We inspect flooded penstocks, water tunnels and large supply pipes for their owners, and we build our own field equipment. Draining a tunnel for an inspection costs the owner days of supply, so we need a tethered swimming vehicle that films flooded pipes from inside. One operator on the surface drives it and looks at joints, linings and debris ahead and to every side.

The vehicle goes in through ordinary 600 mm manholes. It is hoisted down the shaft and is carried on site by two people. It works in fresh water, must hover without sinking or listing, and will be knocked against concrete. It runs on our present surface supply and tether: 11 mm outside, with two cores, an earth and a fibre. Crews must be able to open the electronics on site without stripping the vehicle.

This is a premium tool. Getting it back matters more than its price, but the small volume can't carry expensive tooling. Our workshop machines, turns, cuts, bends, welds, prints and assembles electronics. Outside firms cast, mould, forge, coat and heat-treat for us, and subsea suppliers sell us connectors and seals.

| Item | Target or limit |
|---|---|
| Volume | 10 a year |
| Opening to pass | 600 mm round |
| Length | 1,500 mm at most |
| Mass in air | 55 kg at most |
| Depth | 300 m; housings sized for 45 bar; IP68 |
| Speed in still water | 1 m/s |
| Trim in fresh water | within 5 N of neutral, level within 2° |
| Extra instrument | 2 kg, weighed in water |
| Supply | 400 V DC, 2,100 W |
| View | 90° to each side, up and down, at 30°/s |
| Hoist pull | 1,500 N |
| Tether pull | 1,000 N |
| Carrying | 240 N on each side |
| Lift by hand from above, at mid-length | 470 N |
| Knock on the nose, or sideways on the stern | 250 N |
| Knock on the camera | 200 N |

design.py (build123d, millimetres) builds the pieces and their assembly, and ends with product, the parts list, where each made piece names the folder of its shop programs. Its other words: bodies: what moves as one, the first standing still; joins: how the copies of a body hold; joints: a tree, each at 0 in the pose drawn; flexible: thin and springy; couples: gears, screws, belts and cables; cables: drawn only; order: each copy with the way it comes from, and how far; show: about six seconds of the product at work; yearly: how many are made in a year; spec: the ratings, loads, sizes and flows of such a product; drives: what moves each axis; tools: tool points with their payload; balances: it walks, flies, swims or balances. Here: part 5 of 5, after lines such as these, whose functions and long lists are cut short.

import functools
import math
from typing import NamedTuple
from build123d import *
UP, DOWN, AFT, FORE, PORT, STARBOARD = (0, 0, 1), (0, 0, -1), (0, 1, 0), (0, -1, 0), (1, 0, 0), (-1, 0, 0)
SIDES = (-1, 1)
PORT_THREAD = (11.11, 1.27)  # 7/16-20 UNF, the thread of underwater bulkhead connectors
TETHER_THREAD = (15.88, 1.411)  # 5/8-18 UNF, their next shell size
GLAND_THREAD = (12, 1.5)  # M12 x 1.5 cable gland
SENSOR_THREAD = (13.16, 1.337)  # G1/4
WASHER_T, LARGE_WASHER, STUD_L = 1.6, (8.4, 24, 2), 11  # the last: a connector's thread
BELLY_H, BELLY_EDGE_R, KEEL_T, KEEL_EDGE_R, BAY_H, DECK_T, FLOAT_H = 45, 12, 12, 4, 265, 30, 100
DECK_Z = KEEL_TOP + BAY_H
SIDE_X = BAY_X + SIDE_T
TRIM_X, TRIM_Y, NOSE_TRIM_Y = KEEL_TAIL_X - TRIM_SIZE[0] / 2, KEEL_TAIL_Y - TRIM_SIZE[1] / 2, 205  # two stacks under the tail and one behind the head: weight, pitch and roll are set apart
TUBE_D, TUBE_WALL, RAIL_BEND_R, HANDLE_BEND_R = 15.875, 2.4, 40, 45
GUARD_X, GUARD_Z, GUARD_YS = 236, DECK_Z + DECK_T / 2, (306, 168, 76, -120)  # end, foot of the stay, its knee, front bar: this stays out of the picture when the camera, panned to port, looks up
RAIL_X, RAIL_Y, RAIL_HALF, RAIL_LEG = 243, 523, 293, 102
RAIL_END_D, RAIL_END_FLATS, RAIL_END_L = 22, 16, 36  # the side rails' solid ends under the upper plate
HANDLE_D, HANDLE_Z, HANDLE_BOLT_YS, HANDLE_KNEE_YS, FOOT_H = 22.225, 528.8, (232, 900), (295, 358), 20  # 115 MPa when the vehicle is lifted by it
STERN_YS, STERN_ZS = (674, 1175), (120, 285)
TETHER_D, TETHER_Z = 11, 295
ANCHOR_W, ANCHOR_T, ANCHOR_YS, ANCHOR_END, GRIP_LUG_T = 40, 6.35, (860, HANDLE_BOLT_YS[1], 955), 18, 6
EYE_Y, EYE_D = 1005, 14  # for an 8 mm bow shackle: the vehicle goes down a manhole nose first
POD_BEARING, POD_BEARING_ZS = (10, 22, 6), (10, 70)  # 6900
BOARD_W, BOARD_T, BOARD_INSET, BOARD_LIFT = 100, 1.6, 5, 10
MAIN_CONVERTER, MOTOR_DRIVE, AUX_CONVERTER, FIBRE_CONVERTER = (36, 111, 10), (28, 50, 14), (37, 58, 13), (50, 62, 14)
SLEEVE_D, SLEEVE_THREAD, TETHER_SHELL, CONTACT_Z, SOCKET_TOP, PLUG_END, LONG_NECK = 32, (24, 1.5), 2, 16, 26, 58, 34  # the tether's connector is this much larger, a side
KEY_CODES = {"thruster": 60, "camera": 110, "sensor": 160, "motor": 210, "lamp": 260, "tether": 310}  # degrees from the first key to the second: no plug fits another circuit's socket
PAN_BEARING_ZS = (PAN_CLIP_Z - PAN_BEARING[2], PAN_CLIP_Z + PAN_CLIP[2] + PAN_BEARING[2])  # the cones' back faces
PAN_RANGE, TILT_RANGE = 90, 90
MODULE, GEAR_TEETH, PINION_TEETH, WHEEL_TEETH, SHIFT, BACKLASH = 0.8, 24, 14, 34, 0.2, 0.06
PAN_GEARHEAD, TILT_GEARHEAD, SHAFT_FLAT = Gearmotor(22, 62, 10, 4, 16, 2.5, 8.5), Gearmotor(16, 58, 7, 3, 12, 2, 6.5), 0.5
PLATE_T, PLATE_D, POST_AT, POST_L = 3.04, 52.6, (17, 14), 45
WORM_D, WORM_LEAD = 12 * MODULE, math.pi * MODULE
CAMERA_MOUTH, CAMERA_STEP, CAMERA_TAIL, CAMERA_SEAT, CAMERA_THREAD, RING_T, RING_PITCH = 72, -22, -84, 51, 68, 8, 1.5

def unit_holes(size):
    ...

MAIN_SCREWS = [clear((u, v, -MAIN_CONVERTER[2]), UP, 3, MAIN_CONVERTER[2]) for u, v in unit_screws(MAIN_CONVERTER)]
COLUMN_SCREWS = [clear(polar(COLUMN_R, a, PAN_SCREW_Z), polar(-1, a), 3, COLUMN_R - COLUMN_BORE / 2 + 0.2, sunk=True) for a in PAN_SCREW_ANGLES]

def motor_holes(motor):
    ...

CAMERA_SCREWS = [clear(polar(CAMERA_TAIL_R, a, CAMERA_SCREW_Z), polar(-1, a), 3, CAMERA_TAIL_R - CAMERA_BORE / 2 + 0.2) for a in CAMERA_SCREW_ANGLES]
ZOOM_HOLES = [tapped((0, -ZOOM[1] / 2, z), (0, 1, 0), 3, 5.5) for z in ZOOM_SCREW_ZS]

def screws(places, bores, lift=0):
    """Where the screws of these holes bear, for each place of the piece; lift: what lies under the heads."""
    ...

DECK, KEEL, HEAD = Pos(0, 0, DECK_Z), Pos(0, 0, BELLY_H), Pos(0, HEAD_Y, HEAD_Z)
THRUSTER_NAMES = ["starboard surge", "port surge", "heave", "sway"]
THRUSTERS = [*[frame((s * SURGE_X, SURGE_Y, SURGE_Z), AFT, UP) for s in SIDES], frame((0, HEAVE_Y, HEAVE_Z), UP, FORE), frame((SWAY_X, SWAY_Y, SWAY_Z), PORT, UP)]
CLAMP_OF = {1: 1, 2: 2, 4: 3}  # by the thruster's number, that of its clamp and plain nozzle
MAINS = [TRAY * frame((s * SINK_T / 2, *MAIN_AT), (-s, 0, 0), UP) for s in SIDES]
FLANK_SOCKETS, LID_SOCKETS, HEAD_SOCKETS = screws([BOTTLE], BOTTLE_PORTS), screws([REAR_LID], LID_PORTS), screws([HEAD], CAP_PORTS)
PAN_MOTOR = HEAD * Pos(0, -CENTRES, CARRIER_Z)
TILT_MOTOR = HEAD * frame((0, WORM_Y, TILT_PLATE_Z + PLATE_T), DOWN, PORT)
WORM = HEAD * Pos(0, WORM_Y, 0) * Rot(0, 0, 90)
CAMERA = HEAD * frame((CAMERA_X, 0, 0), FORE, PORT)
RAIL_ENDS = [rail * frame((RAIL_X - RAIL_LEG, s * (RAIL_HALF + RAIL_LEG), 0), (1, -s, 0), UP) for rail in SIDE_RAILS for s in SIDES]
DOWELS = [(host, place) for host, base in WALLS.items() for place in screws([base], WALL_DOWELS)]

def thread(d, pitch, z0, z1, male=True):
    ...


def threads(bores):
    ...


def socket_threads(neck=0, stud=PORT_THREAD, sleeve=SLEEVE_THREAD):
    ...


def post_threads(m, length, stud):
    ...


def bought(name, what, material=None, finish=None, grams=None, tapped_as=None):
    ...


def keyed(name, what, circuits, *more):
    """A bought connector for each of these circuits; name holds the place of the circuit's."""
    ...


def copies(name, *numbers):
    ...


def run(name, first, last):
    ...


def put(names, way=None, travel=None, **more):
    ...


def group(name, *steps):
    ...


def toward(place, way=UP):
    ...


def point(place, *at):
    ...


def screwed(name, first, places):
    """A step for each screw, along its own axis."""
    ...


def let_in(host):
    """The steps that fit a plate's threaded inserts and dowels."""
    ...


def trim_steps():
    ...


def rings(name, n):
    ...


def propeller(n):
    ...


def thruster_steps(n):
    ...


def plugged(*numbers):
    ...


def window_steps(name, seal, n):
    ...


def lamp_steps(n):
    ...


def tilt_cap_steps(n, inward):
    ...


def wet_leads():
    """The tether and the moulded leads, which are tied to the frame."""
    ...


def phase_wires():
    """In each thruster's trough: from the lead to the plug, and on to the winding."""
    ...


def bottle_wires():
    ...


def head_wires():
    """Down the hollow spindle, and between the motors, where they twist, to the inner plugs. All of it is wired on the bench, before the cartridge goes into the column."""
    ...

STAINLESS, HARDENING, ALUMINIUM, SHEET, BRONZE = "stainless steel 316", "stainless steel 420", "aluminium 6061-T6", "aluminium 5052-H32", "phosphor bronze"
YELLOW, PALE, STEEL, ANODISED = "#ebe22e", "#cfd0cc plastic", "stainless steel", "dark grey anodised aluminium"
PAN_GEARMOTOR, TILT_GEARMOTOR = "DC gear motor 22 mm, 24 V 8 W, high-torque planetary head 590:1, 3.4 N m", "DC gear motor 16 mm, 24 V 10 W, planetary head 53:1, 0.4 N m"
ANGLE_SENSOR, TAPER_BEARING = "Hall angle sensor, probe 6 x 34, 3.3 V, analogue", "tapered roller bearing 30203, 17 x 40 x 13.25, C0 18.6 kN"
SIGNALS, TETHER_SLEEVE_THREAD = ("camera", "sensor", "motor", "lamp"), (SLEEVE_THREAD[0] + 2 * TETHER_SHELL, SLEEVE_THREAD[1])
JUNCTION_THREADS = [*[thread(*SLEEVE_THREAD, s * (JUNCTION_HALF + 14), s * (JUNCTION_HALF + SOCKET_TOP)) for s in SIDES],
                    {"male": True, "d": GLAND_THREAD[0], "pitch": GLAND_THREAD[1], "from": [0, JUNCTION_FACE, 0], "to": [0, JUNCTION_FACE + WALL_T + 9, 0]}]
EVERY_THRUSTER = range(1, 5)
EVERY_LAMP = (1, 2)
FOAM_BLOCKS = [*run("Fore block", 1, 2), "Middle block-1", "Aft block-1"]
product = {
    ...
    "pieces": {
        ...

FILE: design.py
        **bought("Anode", "zinc anode 50 x 12", "zinc", "zinc", 165), **bought("Desiccant", "self-adhesive silica gel pack 60 x 16 x 14", "card", "white plastic", 10),
        **bought("Leak probe", "self-adhesive water leak probe 14 x 4, 5 V", "PC", "white plastic", 1),
        **bought("Depth sensor", "bulkhead depth sensor, flush diaphragm outside, 0 to 50 bar, G1/4 with face seal, 5 V", STAINLESS, STEEL, 35, [thread(*SENSOR_THREAD, 0, -12)]),
        **bought("Vacuum plug", "vacuum test plug 7/16-20 with face seal", STAINLESS, STEEL, 28, [thread(*PORT_THREAD, 0, -STUD_L)]),
        **bought("Main converter", "isolated DC converter 400 V to 48 V, 35 A, 96 %, current-sharing, fused, with thermal cut-out", "aluminium", "black plastic", 145),
        **bought("Motor drive", "sensorless brushless speed controller 48 V 20 A, current limit set to 13 A", "aluminium", "aluminium", 45, threads(unit_holes(MOTOR_DRIVE))),
        **bought("Auxiliary converter", "isolated DC converter 400 V to 24 V, 4 A, fused", "aluminium", "black plastic", 70, threads(unit_holes(AUX_CONVERTER))),
        **bought("Fibre converter", "fibre converter for video and RS-485, 12 V", "aluminium", "aluminium", 60, threads(unit_holes(FIBRE_CONVERTER))),
        **bought("Board spacer", "hexagon spacer M3 x 10, male and female", "brass", "brass", 2, post_threads(3, BOARD_LIFT, 4)),
        **bought("Long spacer", "hexagon spacer M4 x 45, male and female", STAINLESS, STEEL, 14, post_threads(4, POST_L, 7)),
        **bought("Socket", f"underwater bulkhead connector 7/16-20, 600 V 20 A, with face seal, second key at {KEY_CODES['thruster']} degrees", STAINLESS, STEEL, 50, socket_threads()),
        **keyed("{} socket", "underwater bulkhead connector 7/16-20, with face seal", SIGNALS, STAINLESS, STEEL, 50, socket_threads()),
        **keyed("{} socket", "power inlet socket for the tether, underwater, 5/8-18, 600 V 15 A, two cores, earth and fibre, with face seal", ["tether"], STAINLESS, STEEL, 80, socket_threads(0, TETHER_THREAD, TETHER_SLEEVE_THREAD)),
        **bought("Earth tag", "serrated earth ring terminal M4", "brass", "brass", 0.5),
        **keyed("head {} socket", "underwater bulkhead connector 7/16-20, long body, with face seal", ("motor", "sensor"), STAINLESS, STEEL, 85, socket_threads(LONG_NECK)),
        **keyed("{} junction", "underwater T connector with bulkhead stub M12", ("camera", "lamp"), "PA6-GF30", "black plastic", 45, JUNCTION_THREADS),
        **bought("Plug", f"underwater plug, moulded on its lead, second key at {KEY_CODES['thruster']} degrees", "rubber CR", "black rubber", 20),
        **keyed("{} plug", "underwater plug, moulded on its lead", SIGNALS, "rubber CR", "black rubber", 20),
        **keyed("{} plug", "large underwater plug, moulded on the tether", ["tether"], "rubber CR", "black rubber", 32),
        **bought("Tether sleeve", "connector locking sleeve M28", "acetal (POM)", "#e02a1c plastic", 17, [thread(*TETHER_SLEEVE_THREAD, 12, SOCKET_TOP, False)]),
        **bought("Locking sleeve", "connector locking sleeve M24", "acetal (POM)", "#e02a1c plastic", 14, [thread(*SLEEVE_THREAD, 12, SOCKET_TOP, False)]),
        **bought("Blanking cap", "pressure-proof connector cap M24", "acetal (POM)", "#e02a1c plastic", 19, [thread(*SLEEVE_THREAD, 12, SOCKET_TOP, False)]),
        **bought("Pan gearmotor", PAN_GEARMOTOR, "steel", "steel", 125, threads(motor_holes(PAN_GEARHEAD))), **bought("Pan gearmotor shaft", PAN_GEARMOTOR, "steel", "steel", 3),
        **bought("Tilt gearmotor", TILT_GEARMOTOR, "steel", "steel", 62, threads(motor_holes(TILT_GEARHEAD))), **bought("Tilt gearmotor shaft", TILT_GEARMOTOR, "steel", "steel", 1),
        **bought("Pan sensor", ANGLE_SENSOR, "PBT-GF30", "black plastic", 2), **bought("Pan magnet", "ring magnet 10 x 14 x 4, magnetised across", "steel", "nickel", 2.3),
        **bought("Tilt sensor", ANGLE_SENSOR, "PBT-GF30", "black plastic", 2), **bought("Tilt magnet", "ring magnet 17 x 23 x 4, magnetised across", "steel", "nickel", 6),
        **bought("Zoom block", "colour camera block with 10 x zoom, 12 V 3 W", "PC", "black plastic", 110, threads(ZOOM_HOLES)),
        **bought("Camera window", "toughened glass disc 61 x 10", "glass", "clear", 70), **bought("Lamp window", "toughened glass disc 46 x 8", "glass", "clear", 33),
        **bought("LED module", "LED lamp module with driver, 24 V 12 W", "aluminium", "white plastic", 9), **bought("Reflector", "LED reflector 33 mm, self-adhesive", "PC", "chrome", 2),
        **bought("Elbow gland", "pressure-proof elbow gland M12, with face seal, 45 bar", STAINLESS, STEEL, 30, [thread(*GLAND_THREAD, 0, -8)]),
    },
    "bodies": {
        "frame": ["Lower plate-1"],
        "column": ["Column-1", "Pan housing-1", "Pan O-ring-1", *run("Column screw", 1, 3), *run("Pan bearing outer", 1, 2), *run("Tilt bearing outer", 1, 2), *run("Pan seal", 1, 2),
                   "Pan circlip-1", "Pan sensor-1", "Tilt sensor-1", "Worm bush-1", "Plug shim-1", "Gear carrier-1", "Pinion bush-1", *run("Long spacer", 1, 4), "Tilt motor plate-1", *run("Plate screw", 1, 4),
                   *[f"{name}-{n}" for name in ("Carrier dowel", "Carrier screw", "Motor screw", "Tilt motor screw", "Inner plug", "Tilt bearing cap", "Tilt O-ring", "Stop screw") for n in (1, 2)],
                   "Pan gearmotor-1", "Tilt gearmotor-1", "Worm plug-1", "Plug O-ring-1", *run("Tilt seal", 1, 4), *run("Tilt cap screw", 1, 6), "Tilt stop-1"],
        "pan pinion": ["Pan gearmotor shaft-1", "Pan pinion-1"],
        "tilt worm": ["Tilt gearmotor shaft-1", "Coupling-1", "Worm-1"],
        "camera and lamps": ["Tilt shaft-1", "Worm wheel-1", "Tilt clutch-1", "Tilt magnet-1", *run("Tilt bearing inner", 1, 2), *run("Cross pin", 1, 2), "Tilt stop pin-1", "Camera band-1", "Band screw-1", "Camera housing-1", "Camera ring-1",
                             "Camera seat-1", "Window O-ring-1", "Camera window-1", "Camera gasket-1", "Camera cap-1", "Camera O-ring-1", *run("Camera screw", 1, 3), "Camera sled-1", *run("Sled screw", 1, 2), "Zoom block-1", *run("Zoom screw", 1, 2),
                             "Lamp plate-1", *[f"{name}-{n}" for name in ("Lamp body", "Lamp bezel", "Lamp seat", "Lamp O-ring", "Lamp window", "Lamp gasket", "LED module", "Reflector") for n in EVERY_LAMP],
                             *run("Lamp screw", 1, 4), *run("LED screw", 1, 4), *run("Elbow gland", 1, 3)],
        **{f"{name} rotor": [f"Thruster shaft-{n}", f"Thruster rotor-{n}", *copies("Thruster bearing inner", 2 * n - 1, 2 * n), f"Shaft circlip-{n}", f"Drive pin-{n}", propeller(n), f"Propeller nut-{n}"] for n, name in enumerate(THRUSTER_NAMES, 1)},
    },
    "joins": [
        ["Rail foot-1", "Top rail-1", "weld"], *[[name, f"Side rail-{n}", "weld"] for n in (1, 2) for name in copies("Rail end", 2 * n - 1, 2 * n)],  # TIG
        *[[name, "Float-1", "glue"] for name in run("Foam insert", 1, 4) + run("Float sleeve", 1, 2) + FOAM_BLOCKS], *[[name, "Belly-1", "glue"] for name in run("Foam insert", 5, 8)],
        *[[f"Frame dowel-{n}", host, "press"] for n, (host, _) in enumerate(DOWELS, 1)],
        *[join for n in EVERY_THRUSTER for join in (
            [f"Thruster stator-{n}", f"Thruster housing-{n}", "glue"], [f"Thruster rotor-{n}", f"Thruster shaft-{n}", "glue"], [f"Seal cartridge-{n}", f"Thruster housing-{n}", "press"], [f"Winding plug-{n}", f"Thruster cap-{n}", "glue"],
            *[[name, f"Thruster shaft-{n}", "press"] for name in (f"Drive pin-{n}", *copies("Thruster bearing inner", 2 * n - 1, 2 * n))])],
        *[[f"Thruster clamp-{k}", f"Thruster housing-{n}", "clamp"] for n, k in CLAMP_OF.items()],
        *[[name, "Heat sink-1", "glue"] for name in ("Gap pad-1", "Desiccant-1", *run("Leak probe", 1, 2))], ["Guide pin-1", "Bottle rear cap-1", "press"], ["Guide pin-2", "Bottle front cap-1", "press"],
        *[[name, "Pan housing-1", "press"] for name in run("Pan bearing outer", 1, 2) + run("Pan seal", 1, 2) + run("Carrier dowel", 1, 2)], ["Stop pin-1", "Pan spindle-1", "press"],
        ["Pan sensor-1", "Gear carrier-1", "glue"], ["Pan magnet-1", "Pan spindle-1", "glue"],
        ["Spindle nut-1", "Pan spindle-1", "glue"],  # thread lock
        ["Pinion bush-1", "Gear carrier-1", "press"], ["Worm bush-1", "Column-1", "press"], *[[name, "Tilt motor plate-1", "glue"] for name in ("Tilt sensor-1", *run("Inner plug", 1, 2))],
        *[[name, f"Tilt bearing cap-{n}", "press"] for n in (1, 2) for name in (f"Tilt bearing outer-{n}", *copies("Tilt seal", 2 * n - 1, 2 * n))],
        ["Tilt magnet-1", "Tilt shaft-1", "glue"], *[[name, "Tilt shaft-1", "press"] for name in run("Cross pin", 1, 2)], ["Tilt stop pin-1", "Camera band-1", "press"],
        ["Pan pinion-1", "Pan gearmotor shaft-1", "glue"], ["Coupling-1", "Tilt gearmotor shaft-1", "glue"],  # retaining compound; the flats carry the torque
        *[["Pan clutch-1", name, "press"] for name in ("Pan spindle-1", "Pan gear-1")], *[["Tilt clutch-1", name, "press"] for name in ("Tilt shaft-1", "Worm wheel-1")],  # these slip at 5 N m
        ["Camera gasket-1", "Camera window-1", "glue"], *[[f"Lamp gasket-{n}", f"Lamp window-{n}", "glue"] for n in EVERY_LAMP],  # self-adhesive
        ["Camera band-1", "Camera housing-1", "clamp"], *[[f"Reflector-{n}", f"LED module-{n}", "glue"] for n in EVERY_LAMP],
    ],
    "joints": [
        {"name": "pan", "type": "hinge", "on": "frame", "moves": "column", "at": point(HEAD, 0, 0, PAN_BEARING_ZS[1]), "axis": UP, "range": [-PAN_RANGE, PAN_RANGE]},
        {"name": "tilt", "type": "hinge", "on": "column", "moves": "camera and lamps", "at": point(HEAD, 0, 0, 0), "axis": STARBOARD, "range": [-TILT_RANGE, TILT_RANGE]},  # the controller's limits, for both: the hard stops stand 3 degrees beyond
        {"name": "pan motor", "type": "hinge", "on": "column", "moves": "pan pinion", "at": point(PAN_MOTOR, 0, 0, 0), "axis": UP},
        {"name": "tilt motor", "type": "hinge", "on": "column", "moves": "tilt worm", "at": point(TILT_MOTOR, 0, 0, 0), "axis": UP},
        *[{"name": name, "type": "hinge", "on": "frame", "moves": f"{name} rotor", "at": point(place, 0, 0, POD_BEARING_ZS[1]), "axis": toward(place)} for name, place in zip(THRUSTER_NAMES, THRUSTERS)],
    ],
    "couples": [
        {"follows": "pan motor", "drive": "pan", "ratio": GEAR_TEETH / PINION_TEETH, "between": ["Pan pinion-1", "Pan gear-1"]},
        {"follows": "tilt motor", "drive": "tilt", "ratio": WHEEL_TEETH, "between": ["Worm-1", "Worm wheel-1"]},
    ],
    "drives": [
        {"joint": "pan", "by": ["Pan gearmotor-1", "Pan gearmotor shaft-1"], "rated": 3, "peak": 4.8, "speed": 30},
        {"joint": "tilt", "by": ["Tilt gearmotor-1", "Tilt gearmotor shaft-1"], "rated": 3, "peak": 5, "speed": 30},
        *[{"joint": name, "by": [f"Thruster stator-{n}", f"Thruster rotor-{n}"], "rated": 1.25, "peak": 2, "speed": 18000} for n, name in enumerate(THRUSTER_NAMES, 1)],
    ],
    "tools": [{"on": "Lower plate-1", "at": [0, TRIM_Y, BELLY_H], "payload_kg": 2}, {"on": "Camera window-1", "at": point(CAMERA, 0, 0, CAMERA_MOUTH), "payload_kg": 0}],  # a payload takes the place of trim plates

    "order": [
        *[step for n in EVERY_THRUSTER for step in thruster_steps(n)],
        group("tray", put("Heat sink-1"), put("Drive plug-1", UP, 10), put(run("Drive plug screw", 1, 2), UP, 22), put("Board tray-1", UP, 10), put(run("Sink screw", 1, 4), UP, 21),
              put("Tray foot-1", AFT, 10), put(run("Tray foot screw", 1, 4), AFT, 21), put("Gap pad-1", DOWN, 5), put("Leak probe-1", AFT, 5), put("Leak probe-2", PORT, 5), put("Desiccant-1", STARBOARD, 5)),
        group("electronics", put("Bottle rear cap-1"), put(run("Bottle O-ring", 3, 4), FORE, 20), put("Depth sensor-1", AFT, 14), put("Vacuum plug-1", AFT, 13), put([f"{name.capitalize()} socket-1" for name in (*SIGNALS, "tether")], AFT, 13),
              put("Earth tag-1", FORE, 5), put("Earth screw-1", FORE, 9), put("Guide pin-1", FORE, 17), put("@tray", FORE, 26), put(run("Tray screw", 1, 2), FORE, 21),
              put(run("Motor drive", 1, 4), DOWN, 10), put("Auxiliary converter-1", PORT, 50), put("Fibre converter-1", STARBOARD, 62), put(run("Main converter", 1, 2), DOWN, 55), *screwed("Converter screw", 1, screws(MAINS, MAIN_SCREWS)),
              put(run("Unit screw", 1, 12), UP, 15), put(run("Board spacer", 1, 8), UP, 6), put(["Power board-1", "Control board-1"], UP, 10), put(run("Board screw", 1, 8), UP, 7)),
        group("front cap", put("Bottle front cap-1"), put(run("Bottle O-ring", 1, 2), AFT, 20), put("Guide pin-2", AFT, 25), put("Drive socket-1", AFT, 20), put(run("Drive socket screw", 1, 2), AFT, 25),
              put("Anode-1", FORE, 10), put("Anode screw-1", FORE, 21)),
        *[group(f"cradle {n}", put(f"Bottle cradle-{n}"), *let_in(f"Bottle cradle-{n}")) for n in (1, 2)],
        group("bottle", put("Bottle tube-1"), put("@cradle 1", FORE, 25), put("@cradle 2", AFT, 25), put(copies("Socket", 1, 3), PORT, 13), put(copies("Socket", 2, 4), STARBOARD, 13),
              put("@front cap", FORE, 40), put(run("Serrated washer", 1, 6), FORE, 5), put(run("Bottle screw", 1, 6), FORE, 36),  # the sockets' tails are put into the drive socket first
              put("@electronics", AFT, 245), put(run("Serrated washer", 7, 12), AFT, 5), put(run("Bottle screw", 7, 12), AFT, 36)),
        group("bulkhead", put("Front bulkhead-1"), *let_in("Front bulkhead-1"), put(["Camera junction-1", "Lamp junction-1"], FORE, 32), put(run("Junction nut", 1, 2), AFT, 11), put(run("Blanking cap", 1, 2), DOWN, 16)),
        group("pan motor", put("Gear carrier-1"), put("Pinion bush-1", UP, 14), put(["Pan gearmotor-1", "Pan gearmotor shaft-1"], DOWN, 18), put(run("Motor screw", 1, 2), UP, 17), put("Pan pinion-1", UP, 15), put("Pan sensor-1", DOWN, 12)),
        group("tilt motor", put("Tilt motor plate-1"), put(["Tilt gearmotor-1", "Tilt gearmotor shaft-1"], UP, 14), put(run("Tilt motor screw", 1, 2), DOWN, 7), put("Coupling-1", DOWN, 8),
              put("Tilt sensor-1", DOWN, 8), put(run("Inner plug", 1, 2), UP, 5)),
        group("spindle", put("Pan spindle-1"), put("Stop pin-1", DOWN, 10), *[put(f"Head {circuit} socket-1", toward(place), 13) for circuit, place in zip(("motor", "sensor"), HEAD_SOCKETS)]),  # their tails turn freely
        group("pan gear", put("Pan gear-1"), put("Pan clutch-1", UP, 12)),
        group("pan cartridge", put("Pan housing-1"), put(rings("Pan", 2), DOWN, 28), put("Pan circlip-1", DOWN, 15), put("Pan seal-1", UP, 14), put("Pan seal-2", UP, 8), put("Pan O-ring-1", DOWN, 25),
              put(run("Carrier dowel", 1, 2), DOWN, 8), put("@spindle", UP, 68), put("Pan spacer-1", DOWN, 40), put(rings("Pan", 1), DOWN, 37), put("Spindle nut-1", DOWN, 24), put("@pan gear", DOWN, 18), put("Pan magnet-1", DOWN, 6),
              put("@pan motor", DOWN, 26), put(run("Carrier screw", 1, 2), DOWN, 36), put(run("Long spacer", 1, 4), DOWN, 9), put("@tilt motor", DOWN, 80), put(run("Plate screw", 1, 4), DOWN, 11)),
        group("worm wheel", put("Worm wheel-1"), put("Tilt clutch-1", PORT, 14)), group("tilt shaft", put("Tilt shaft-1"), put("@worm wheel", STARBOARD, 58), put("Tilt magnet-1", PORT, 48)),
        tilt_cap_steps(1, PORT), tilt_cap_steps(2, STARBOARD),
        group("worm plug", put("Worm plug-1"), put("Plug shim-1", UP, 17), put("Plug O-ring-1", UP, 15)),
        group("camera insert", put("Camera cap-1"), put("Camera O-ring-1", FORE, 8), put("Elbow gland-1", AFT, 10), put("Camera sled-1", FORE, 10), put(run("Sled screw", 1, 2), FORE, 9), put("Zoom block-1", UP, 10), put(run("Zoom screw", 1, 2), DOWN, 7)),
        group("band", put("Camera band-1"), put("Tilt stop pin-1", PORT, 14)),
        group("camera", put("Camera housing-1"), *window_steps("Camera", "Window O-ring", 1), put("Camera ring-1", FORE, 12),
              put("@camera insert", AFT, 137), *screwed("Camera screw", 1, screws([CAMERA], CAMERA_SCREWS)), put("@band", FORE, 102), put("Band screw-1", STARBOARD, 26)),
        lamp_steps(1), lamp_steps(2),
        group("lamps", put("Lamp plate-1"), put("@lamp 1", PORT, 10), put("@lamp 2", PORT, 10), put(run("Lamp screw", 1, 4), STARBOARD, 26)),
        group("head", put("Column-1"), put("Worm bush-1", DOWN, 55), put("@tilt shaft", STARBOARD, 75), put("@tilt cap 1", STARBOARD, 42), put("@tilt cap 2", PORT, 42),
              put(run("Tilt cap screw", 1, 2), STARBOARD, 11), put(run("Tilt cap screw", 3, 6), PORT, 11), put("Tilt stop-1", STARBOARD, 28), put(run("Stop screw", 1, 2), STARBOARD, 21),
              put("Worm-1", DOWN, 60, lead=round(WORM_LEAD, 4), at=point(WORM, 0, 0, 0)), put("@worm plug", DOWN, 17),
              put("@pan cartridge", UP, 146), *screwed("Column screw", 1, screws([HEAD], COLUMN_SCREWS)),
              put("@camera", STARBOARD, 24), put("Cross pin-1", UP, 30), put("@lamps", PORT, 13), put("Cross pin-2", FORE, 28), *plugged(9, 10)),
        group("float", put("Float-1"), put(run("Foam insert", 1, 4), DOWN, 32), put(run("Float sleeve", 1, 2), DOWN, 102), put(FOAM_BLOCKS, DOWN, 10)),
        group("belly", put("Belly-1"), put(run("Foam insert", 5, 8), UP, 32)),
        group("top rail", put("Top rail-1"), put("Rail foot-1", DOWN, 10)),
        *[group(f"side rail {n}", put(f"Side rail-{n}"), *[put(f"Rail end-{k}", toward(RAIL_ENDS[k - 1], DOWN), 10) for k in (2 * n - 1, 2 * n)]) for n in (1, 2)],
        group("anchor", put("Tether anchor-1"), put("Tether grip-1", DOWN, 10), put("Grip bolt-1", DOWN, 26), put("Lock nut-4", UP, 14)),
        group("deck", put("Upper plate-1"), *let_in("Upper plate-1"), put("@starboard surge", DOWN, 20), put("@port surge", DOWN, 20), put(run("Hanger screw", 1, 8), DOWN, 21),
              put("Head bracket-1", UP, 30), put(run("Bracket screw", 1, 2), PORT, 21), put(run("Bracket screw", 3, 4), STARBOARD, 21), put("@anchor", DOWN, 20), put("Anchor screw-1", DOWN, 21),
              put("@side rail 1", DOWN, 10), put("@side rail 2", DOWN, 10), put(run("Washer M8", 2, 5), UP, 12), put(run("Rail bolt", 1, 4), UP, 60), put(run("Lock nut", 5, 8), DOWN, 15),
              put("Sway bracket-1", DOWN, 10), put(run("Washer M6", 31, 32), UP, 10), put(run("Deck screw", 7, 8), UP, 50)),
        put("Lower plate-1"), *let_in("Lower plate-1"), *trim_steps(), put("@bottle", UP, 20), put("@bulkhead", UP, 20), put(run("Keel screw", 1, 6), DOWN, 31),
        put("Side frame-1", STARBOARD, 30), put("Side frame-2", PORT, 30), put(run("Washer M6", 9, 14), STARBOARD, 5), put(run("Washer M6", 15, 20), PORT, 5), put(run("Side screw", 1, 6), STARBOARD, 31), put(run("Side screw", 7, 12), PORT, 31),
        put("Fin-1", STARBOARD, 45), put("Fin-2", PORT, 45), put(run("Washer M6", 21, 24), AFT, 5), put(run("Fin screw", 1, 4), AFT, 26),
        *let_in("Side frame-1"), *let_in("Side frame-2"), put("Stern guard-1", AFT, 140), put("Stern bolt-1", STARBOARD, 36), put("Stern bolt-2", PORT, 36),
        *[put(f"{name}-{n}", path=[[-s * off, 0, 0], [0, 0, -25], [s * 12, 0, 0], [0, 0, -120]]) for name, off in (("Large washer", 16), ("Lock nut", 13.5)) for n, s in enumerate(SIDES, 1)],
        put("Guard saddle-1", STARBOARD, 20), put("Guard saddle-2", PORT, 20), put(run("Saddle screw", 1, 2), STARBOARD, 36), put(run("Saddle screw", 3, 4), PORT, 36),
        put("@belly", DOWN, 30), put(run("Washer M6", 5, 8), UP, 5), put(run("Belly screw", 1, 4), UP, 31),
        *plugged(*range(1, 9), 11, 12, 13),
        put("@deck", UP, 165), put(run("Washer M6", 25, 30), UP, 10), put(run("Deck screw", 1, 6), UP, 50),
        put("@sway", path=[[0, -15, 0], [0, 0, -30], [-220, 0, 0]]), put(run("Washer M6", 37, 38), STARBOARD, 70), put(run("Sway screw", 1, 2), STARBOARD, 100),
        put("@heave", UP, 125), put(run("Washer M6", 33, 36), UP, 5), put(run("Heave screw", 1, 4), UP, 21),
        put("@head", FORE, 200), put(run("Spindle screw", 1, 2), UP, 17),
        put("@float", UP, 95), *[put(copies(name, n, n + 2), path=[[0, 0, -70], [s * 200, 0, 0]]) for name in ("Washer M6", "Float screw") for n, s in enumerate(SIDES, 1)],
        put("@top rail", UP, 20), put("Top rail bolt-1", UP, 151), *[put(name, path=[[0, 0, -50], [0, -40, 0], [-300, 0, 0]]) for name in ("Washer M8-1", "Lock nut-3")], put("Top rail bolt-2", path=[[0, 0, -185], [0, 200, 0], [0, 0, -300]]),
        put("Nose guard-1", FORE, 200), put(run("Rail screw", 1, 2), STARBOARD, 21), put(run("Rail screw", 3, 4), PORT, 21),
    ],
    # Electrics. The surface unit, its stop button and the contactor that this drops are left out: the button cuts the tether, and so every drive.
    #   400 V 5.3 A, 7 A peak  tether (two cores, earth, fibre) > tether socket > both main converters and the auxiliary one, each with its own fuse
    #   48 V 70 A   two main converters in parallel, each by two 4 mm2 wires and a 30 A plug of its own (26 A at most) > power board > four 15 A fuses
    #               > motor drives > drive plug and socket > sockets 1 to 4 > winding plugs > thrusters, all in 1.5 mm2, which those fuses protect
    #               A thruster takes 9.6 A for 393 W at 85 %, and 13 A at its drive's limit: 39 A and 52 A in all. The controller caps the four commands together at 39 A, so the peaks given here would come only without that cap. A 1 A fuse > control board, which reads the rail and throttles if it sags.
    #   24 V 4 A    auxiliary converter, so that a trip of the 48 V leaves control and video > control board
    #               > 2 A PTC > two bridges (3.6 A) > motor sockets > spindle > inner plug > pan and tilt motors (0.5 A, limited to 1 A)
    #               > 1.5 A PTC > dimmer > lamp socket > port junction > both lamps (1 A)
    #   12 V 1 A    twice: control board > fibre converter (video, RS-485); > 0.5 A PTC and a regulator of its own > camera socket > starboard junction > camera, whose video comes back in the same lead
    #   5 V 1 A     control board > controller, inertial unit, thermistor, depth sensor, both leak probes; 3.3 V > 50 mA PTC > sensor sockets > spindle > inner plug > pan and tilt sensors
    #   In the bottle each 48 V core and phase is drawn. The other leads are cables of several cores: three of 1.5 mm2 to a thruster, a pair to each small supply.
    #   The controller sends each motor drive its pulses, and stops them when commands cease. No brakes: the worm locks itself, and the controller holds the pan by its sensor.
    #   The duct stands 165 mm ahead of the centre of gravity, so heave pitches the nose by 5 degrees for each 10 N: in a pipe the controller holds it back by the inertial unit's pitch.
    "cables": [*wet_leads(), *phase_wires(), *bottle_wires(), *head_wires()],
    "show": [
        {"light": True, "seconds": 0.5},
        {"move": {"starboard surge": -1440, "port surge": 1440, "heave": 1080, "sway": 720, "pan": -50, "tilt": 35}, "seconds": 1.5, "steady": True},
        {"move": {"starboard surge": -3600, "port surge": 3600, "heave": 2520, "sway": 1800, "pan": 50, "tilt": -60}, "seconds": 2.5, "steady": True},
        {"move": {"starboard surge": -5040, "port surge": 5040, "heave": 3600, "sway": 2520, "pan": 0, "tilt": 0}, "seconds": 1.5, "steady": True},
    ],
    "spec": {"grams": 45000, "volts": 400, "watts": 2100, "ip": 68,
             "loads": [{"on": "Top rail-1", "newtons": 470, "way": UP, "at": [0, 515, HANDLE_Z]}, {"on": "Tether grip-1", "newtons": 1000, "way": AFT, "at": [0, ANCHOR_YS[2] + 25, TETHER_Z]},
                       {"on": "Tether anchor-1", "newtons": 1500, "way": AFT, "at": [0, EYE_Y + EYE_D / 2, DECK_Z - ANCHOR_T / 2]},
                       {"on": "Camera housing-1", "newtons": 200, "way": AFT, "at": point(CAMERA, 0, 0, CAMERA_MOUTH)}, {"on": "Nose guard-1", "newtons": 250, "way": AFT, "at": [0, GUARD_YS[3], GUARD_Z]},
                       {"on": "Side rail-2", "newtons": 240, "way": UP, "at": [RAIL_X, RAIL_Y, DECK_Z - RAIL_END_FLATS / 2]}, {"on": "Stern guard-1", "newtons": 250, "way": STARBOARD, "at": [SIDE_X + TUBE_D, STERN_YS[1], sum(STERN_ZS) / 2]}]},
}
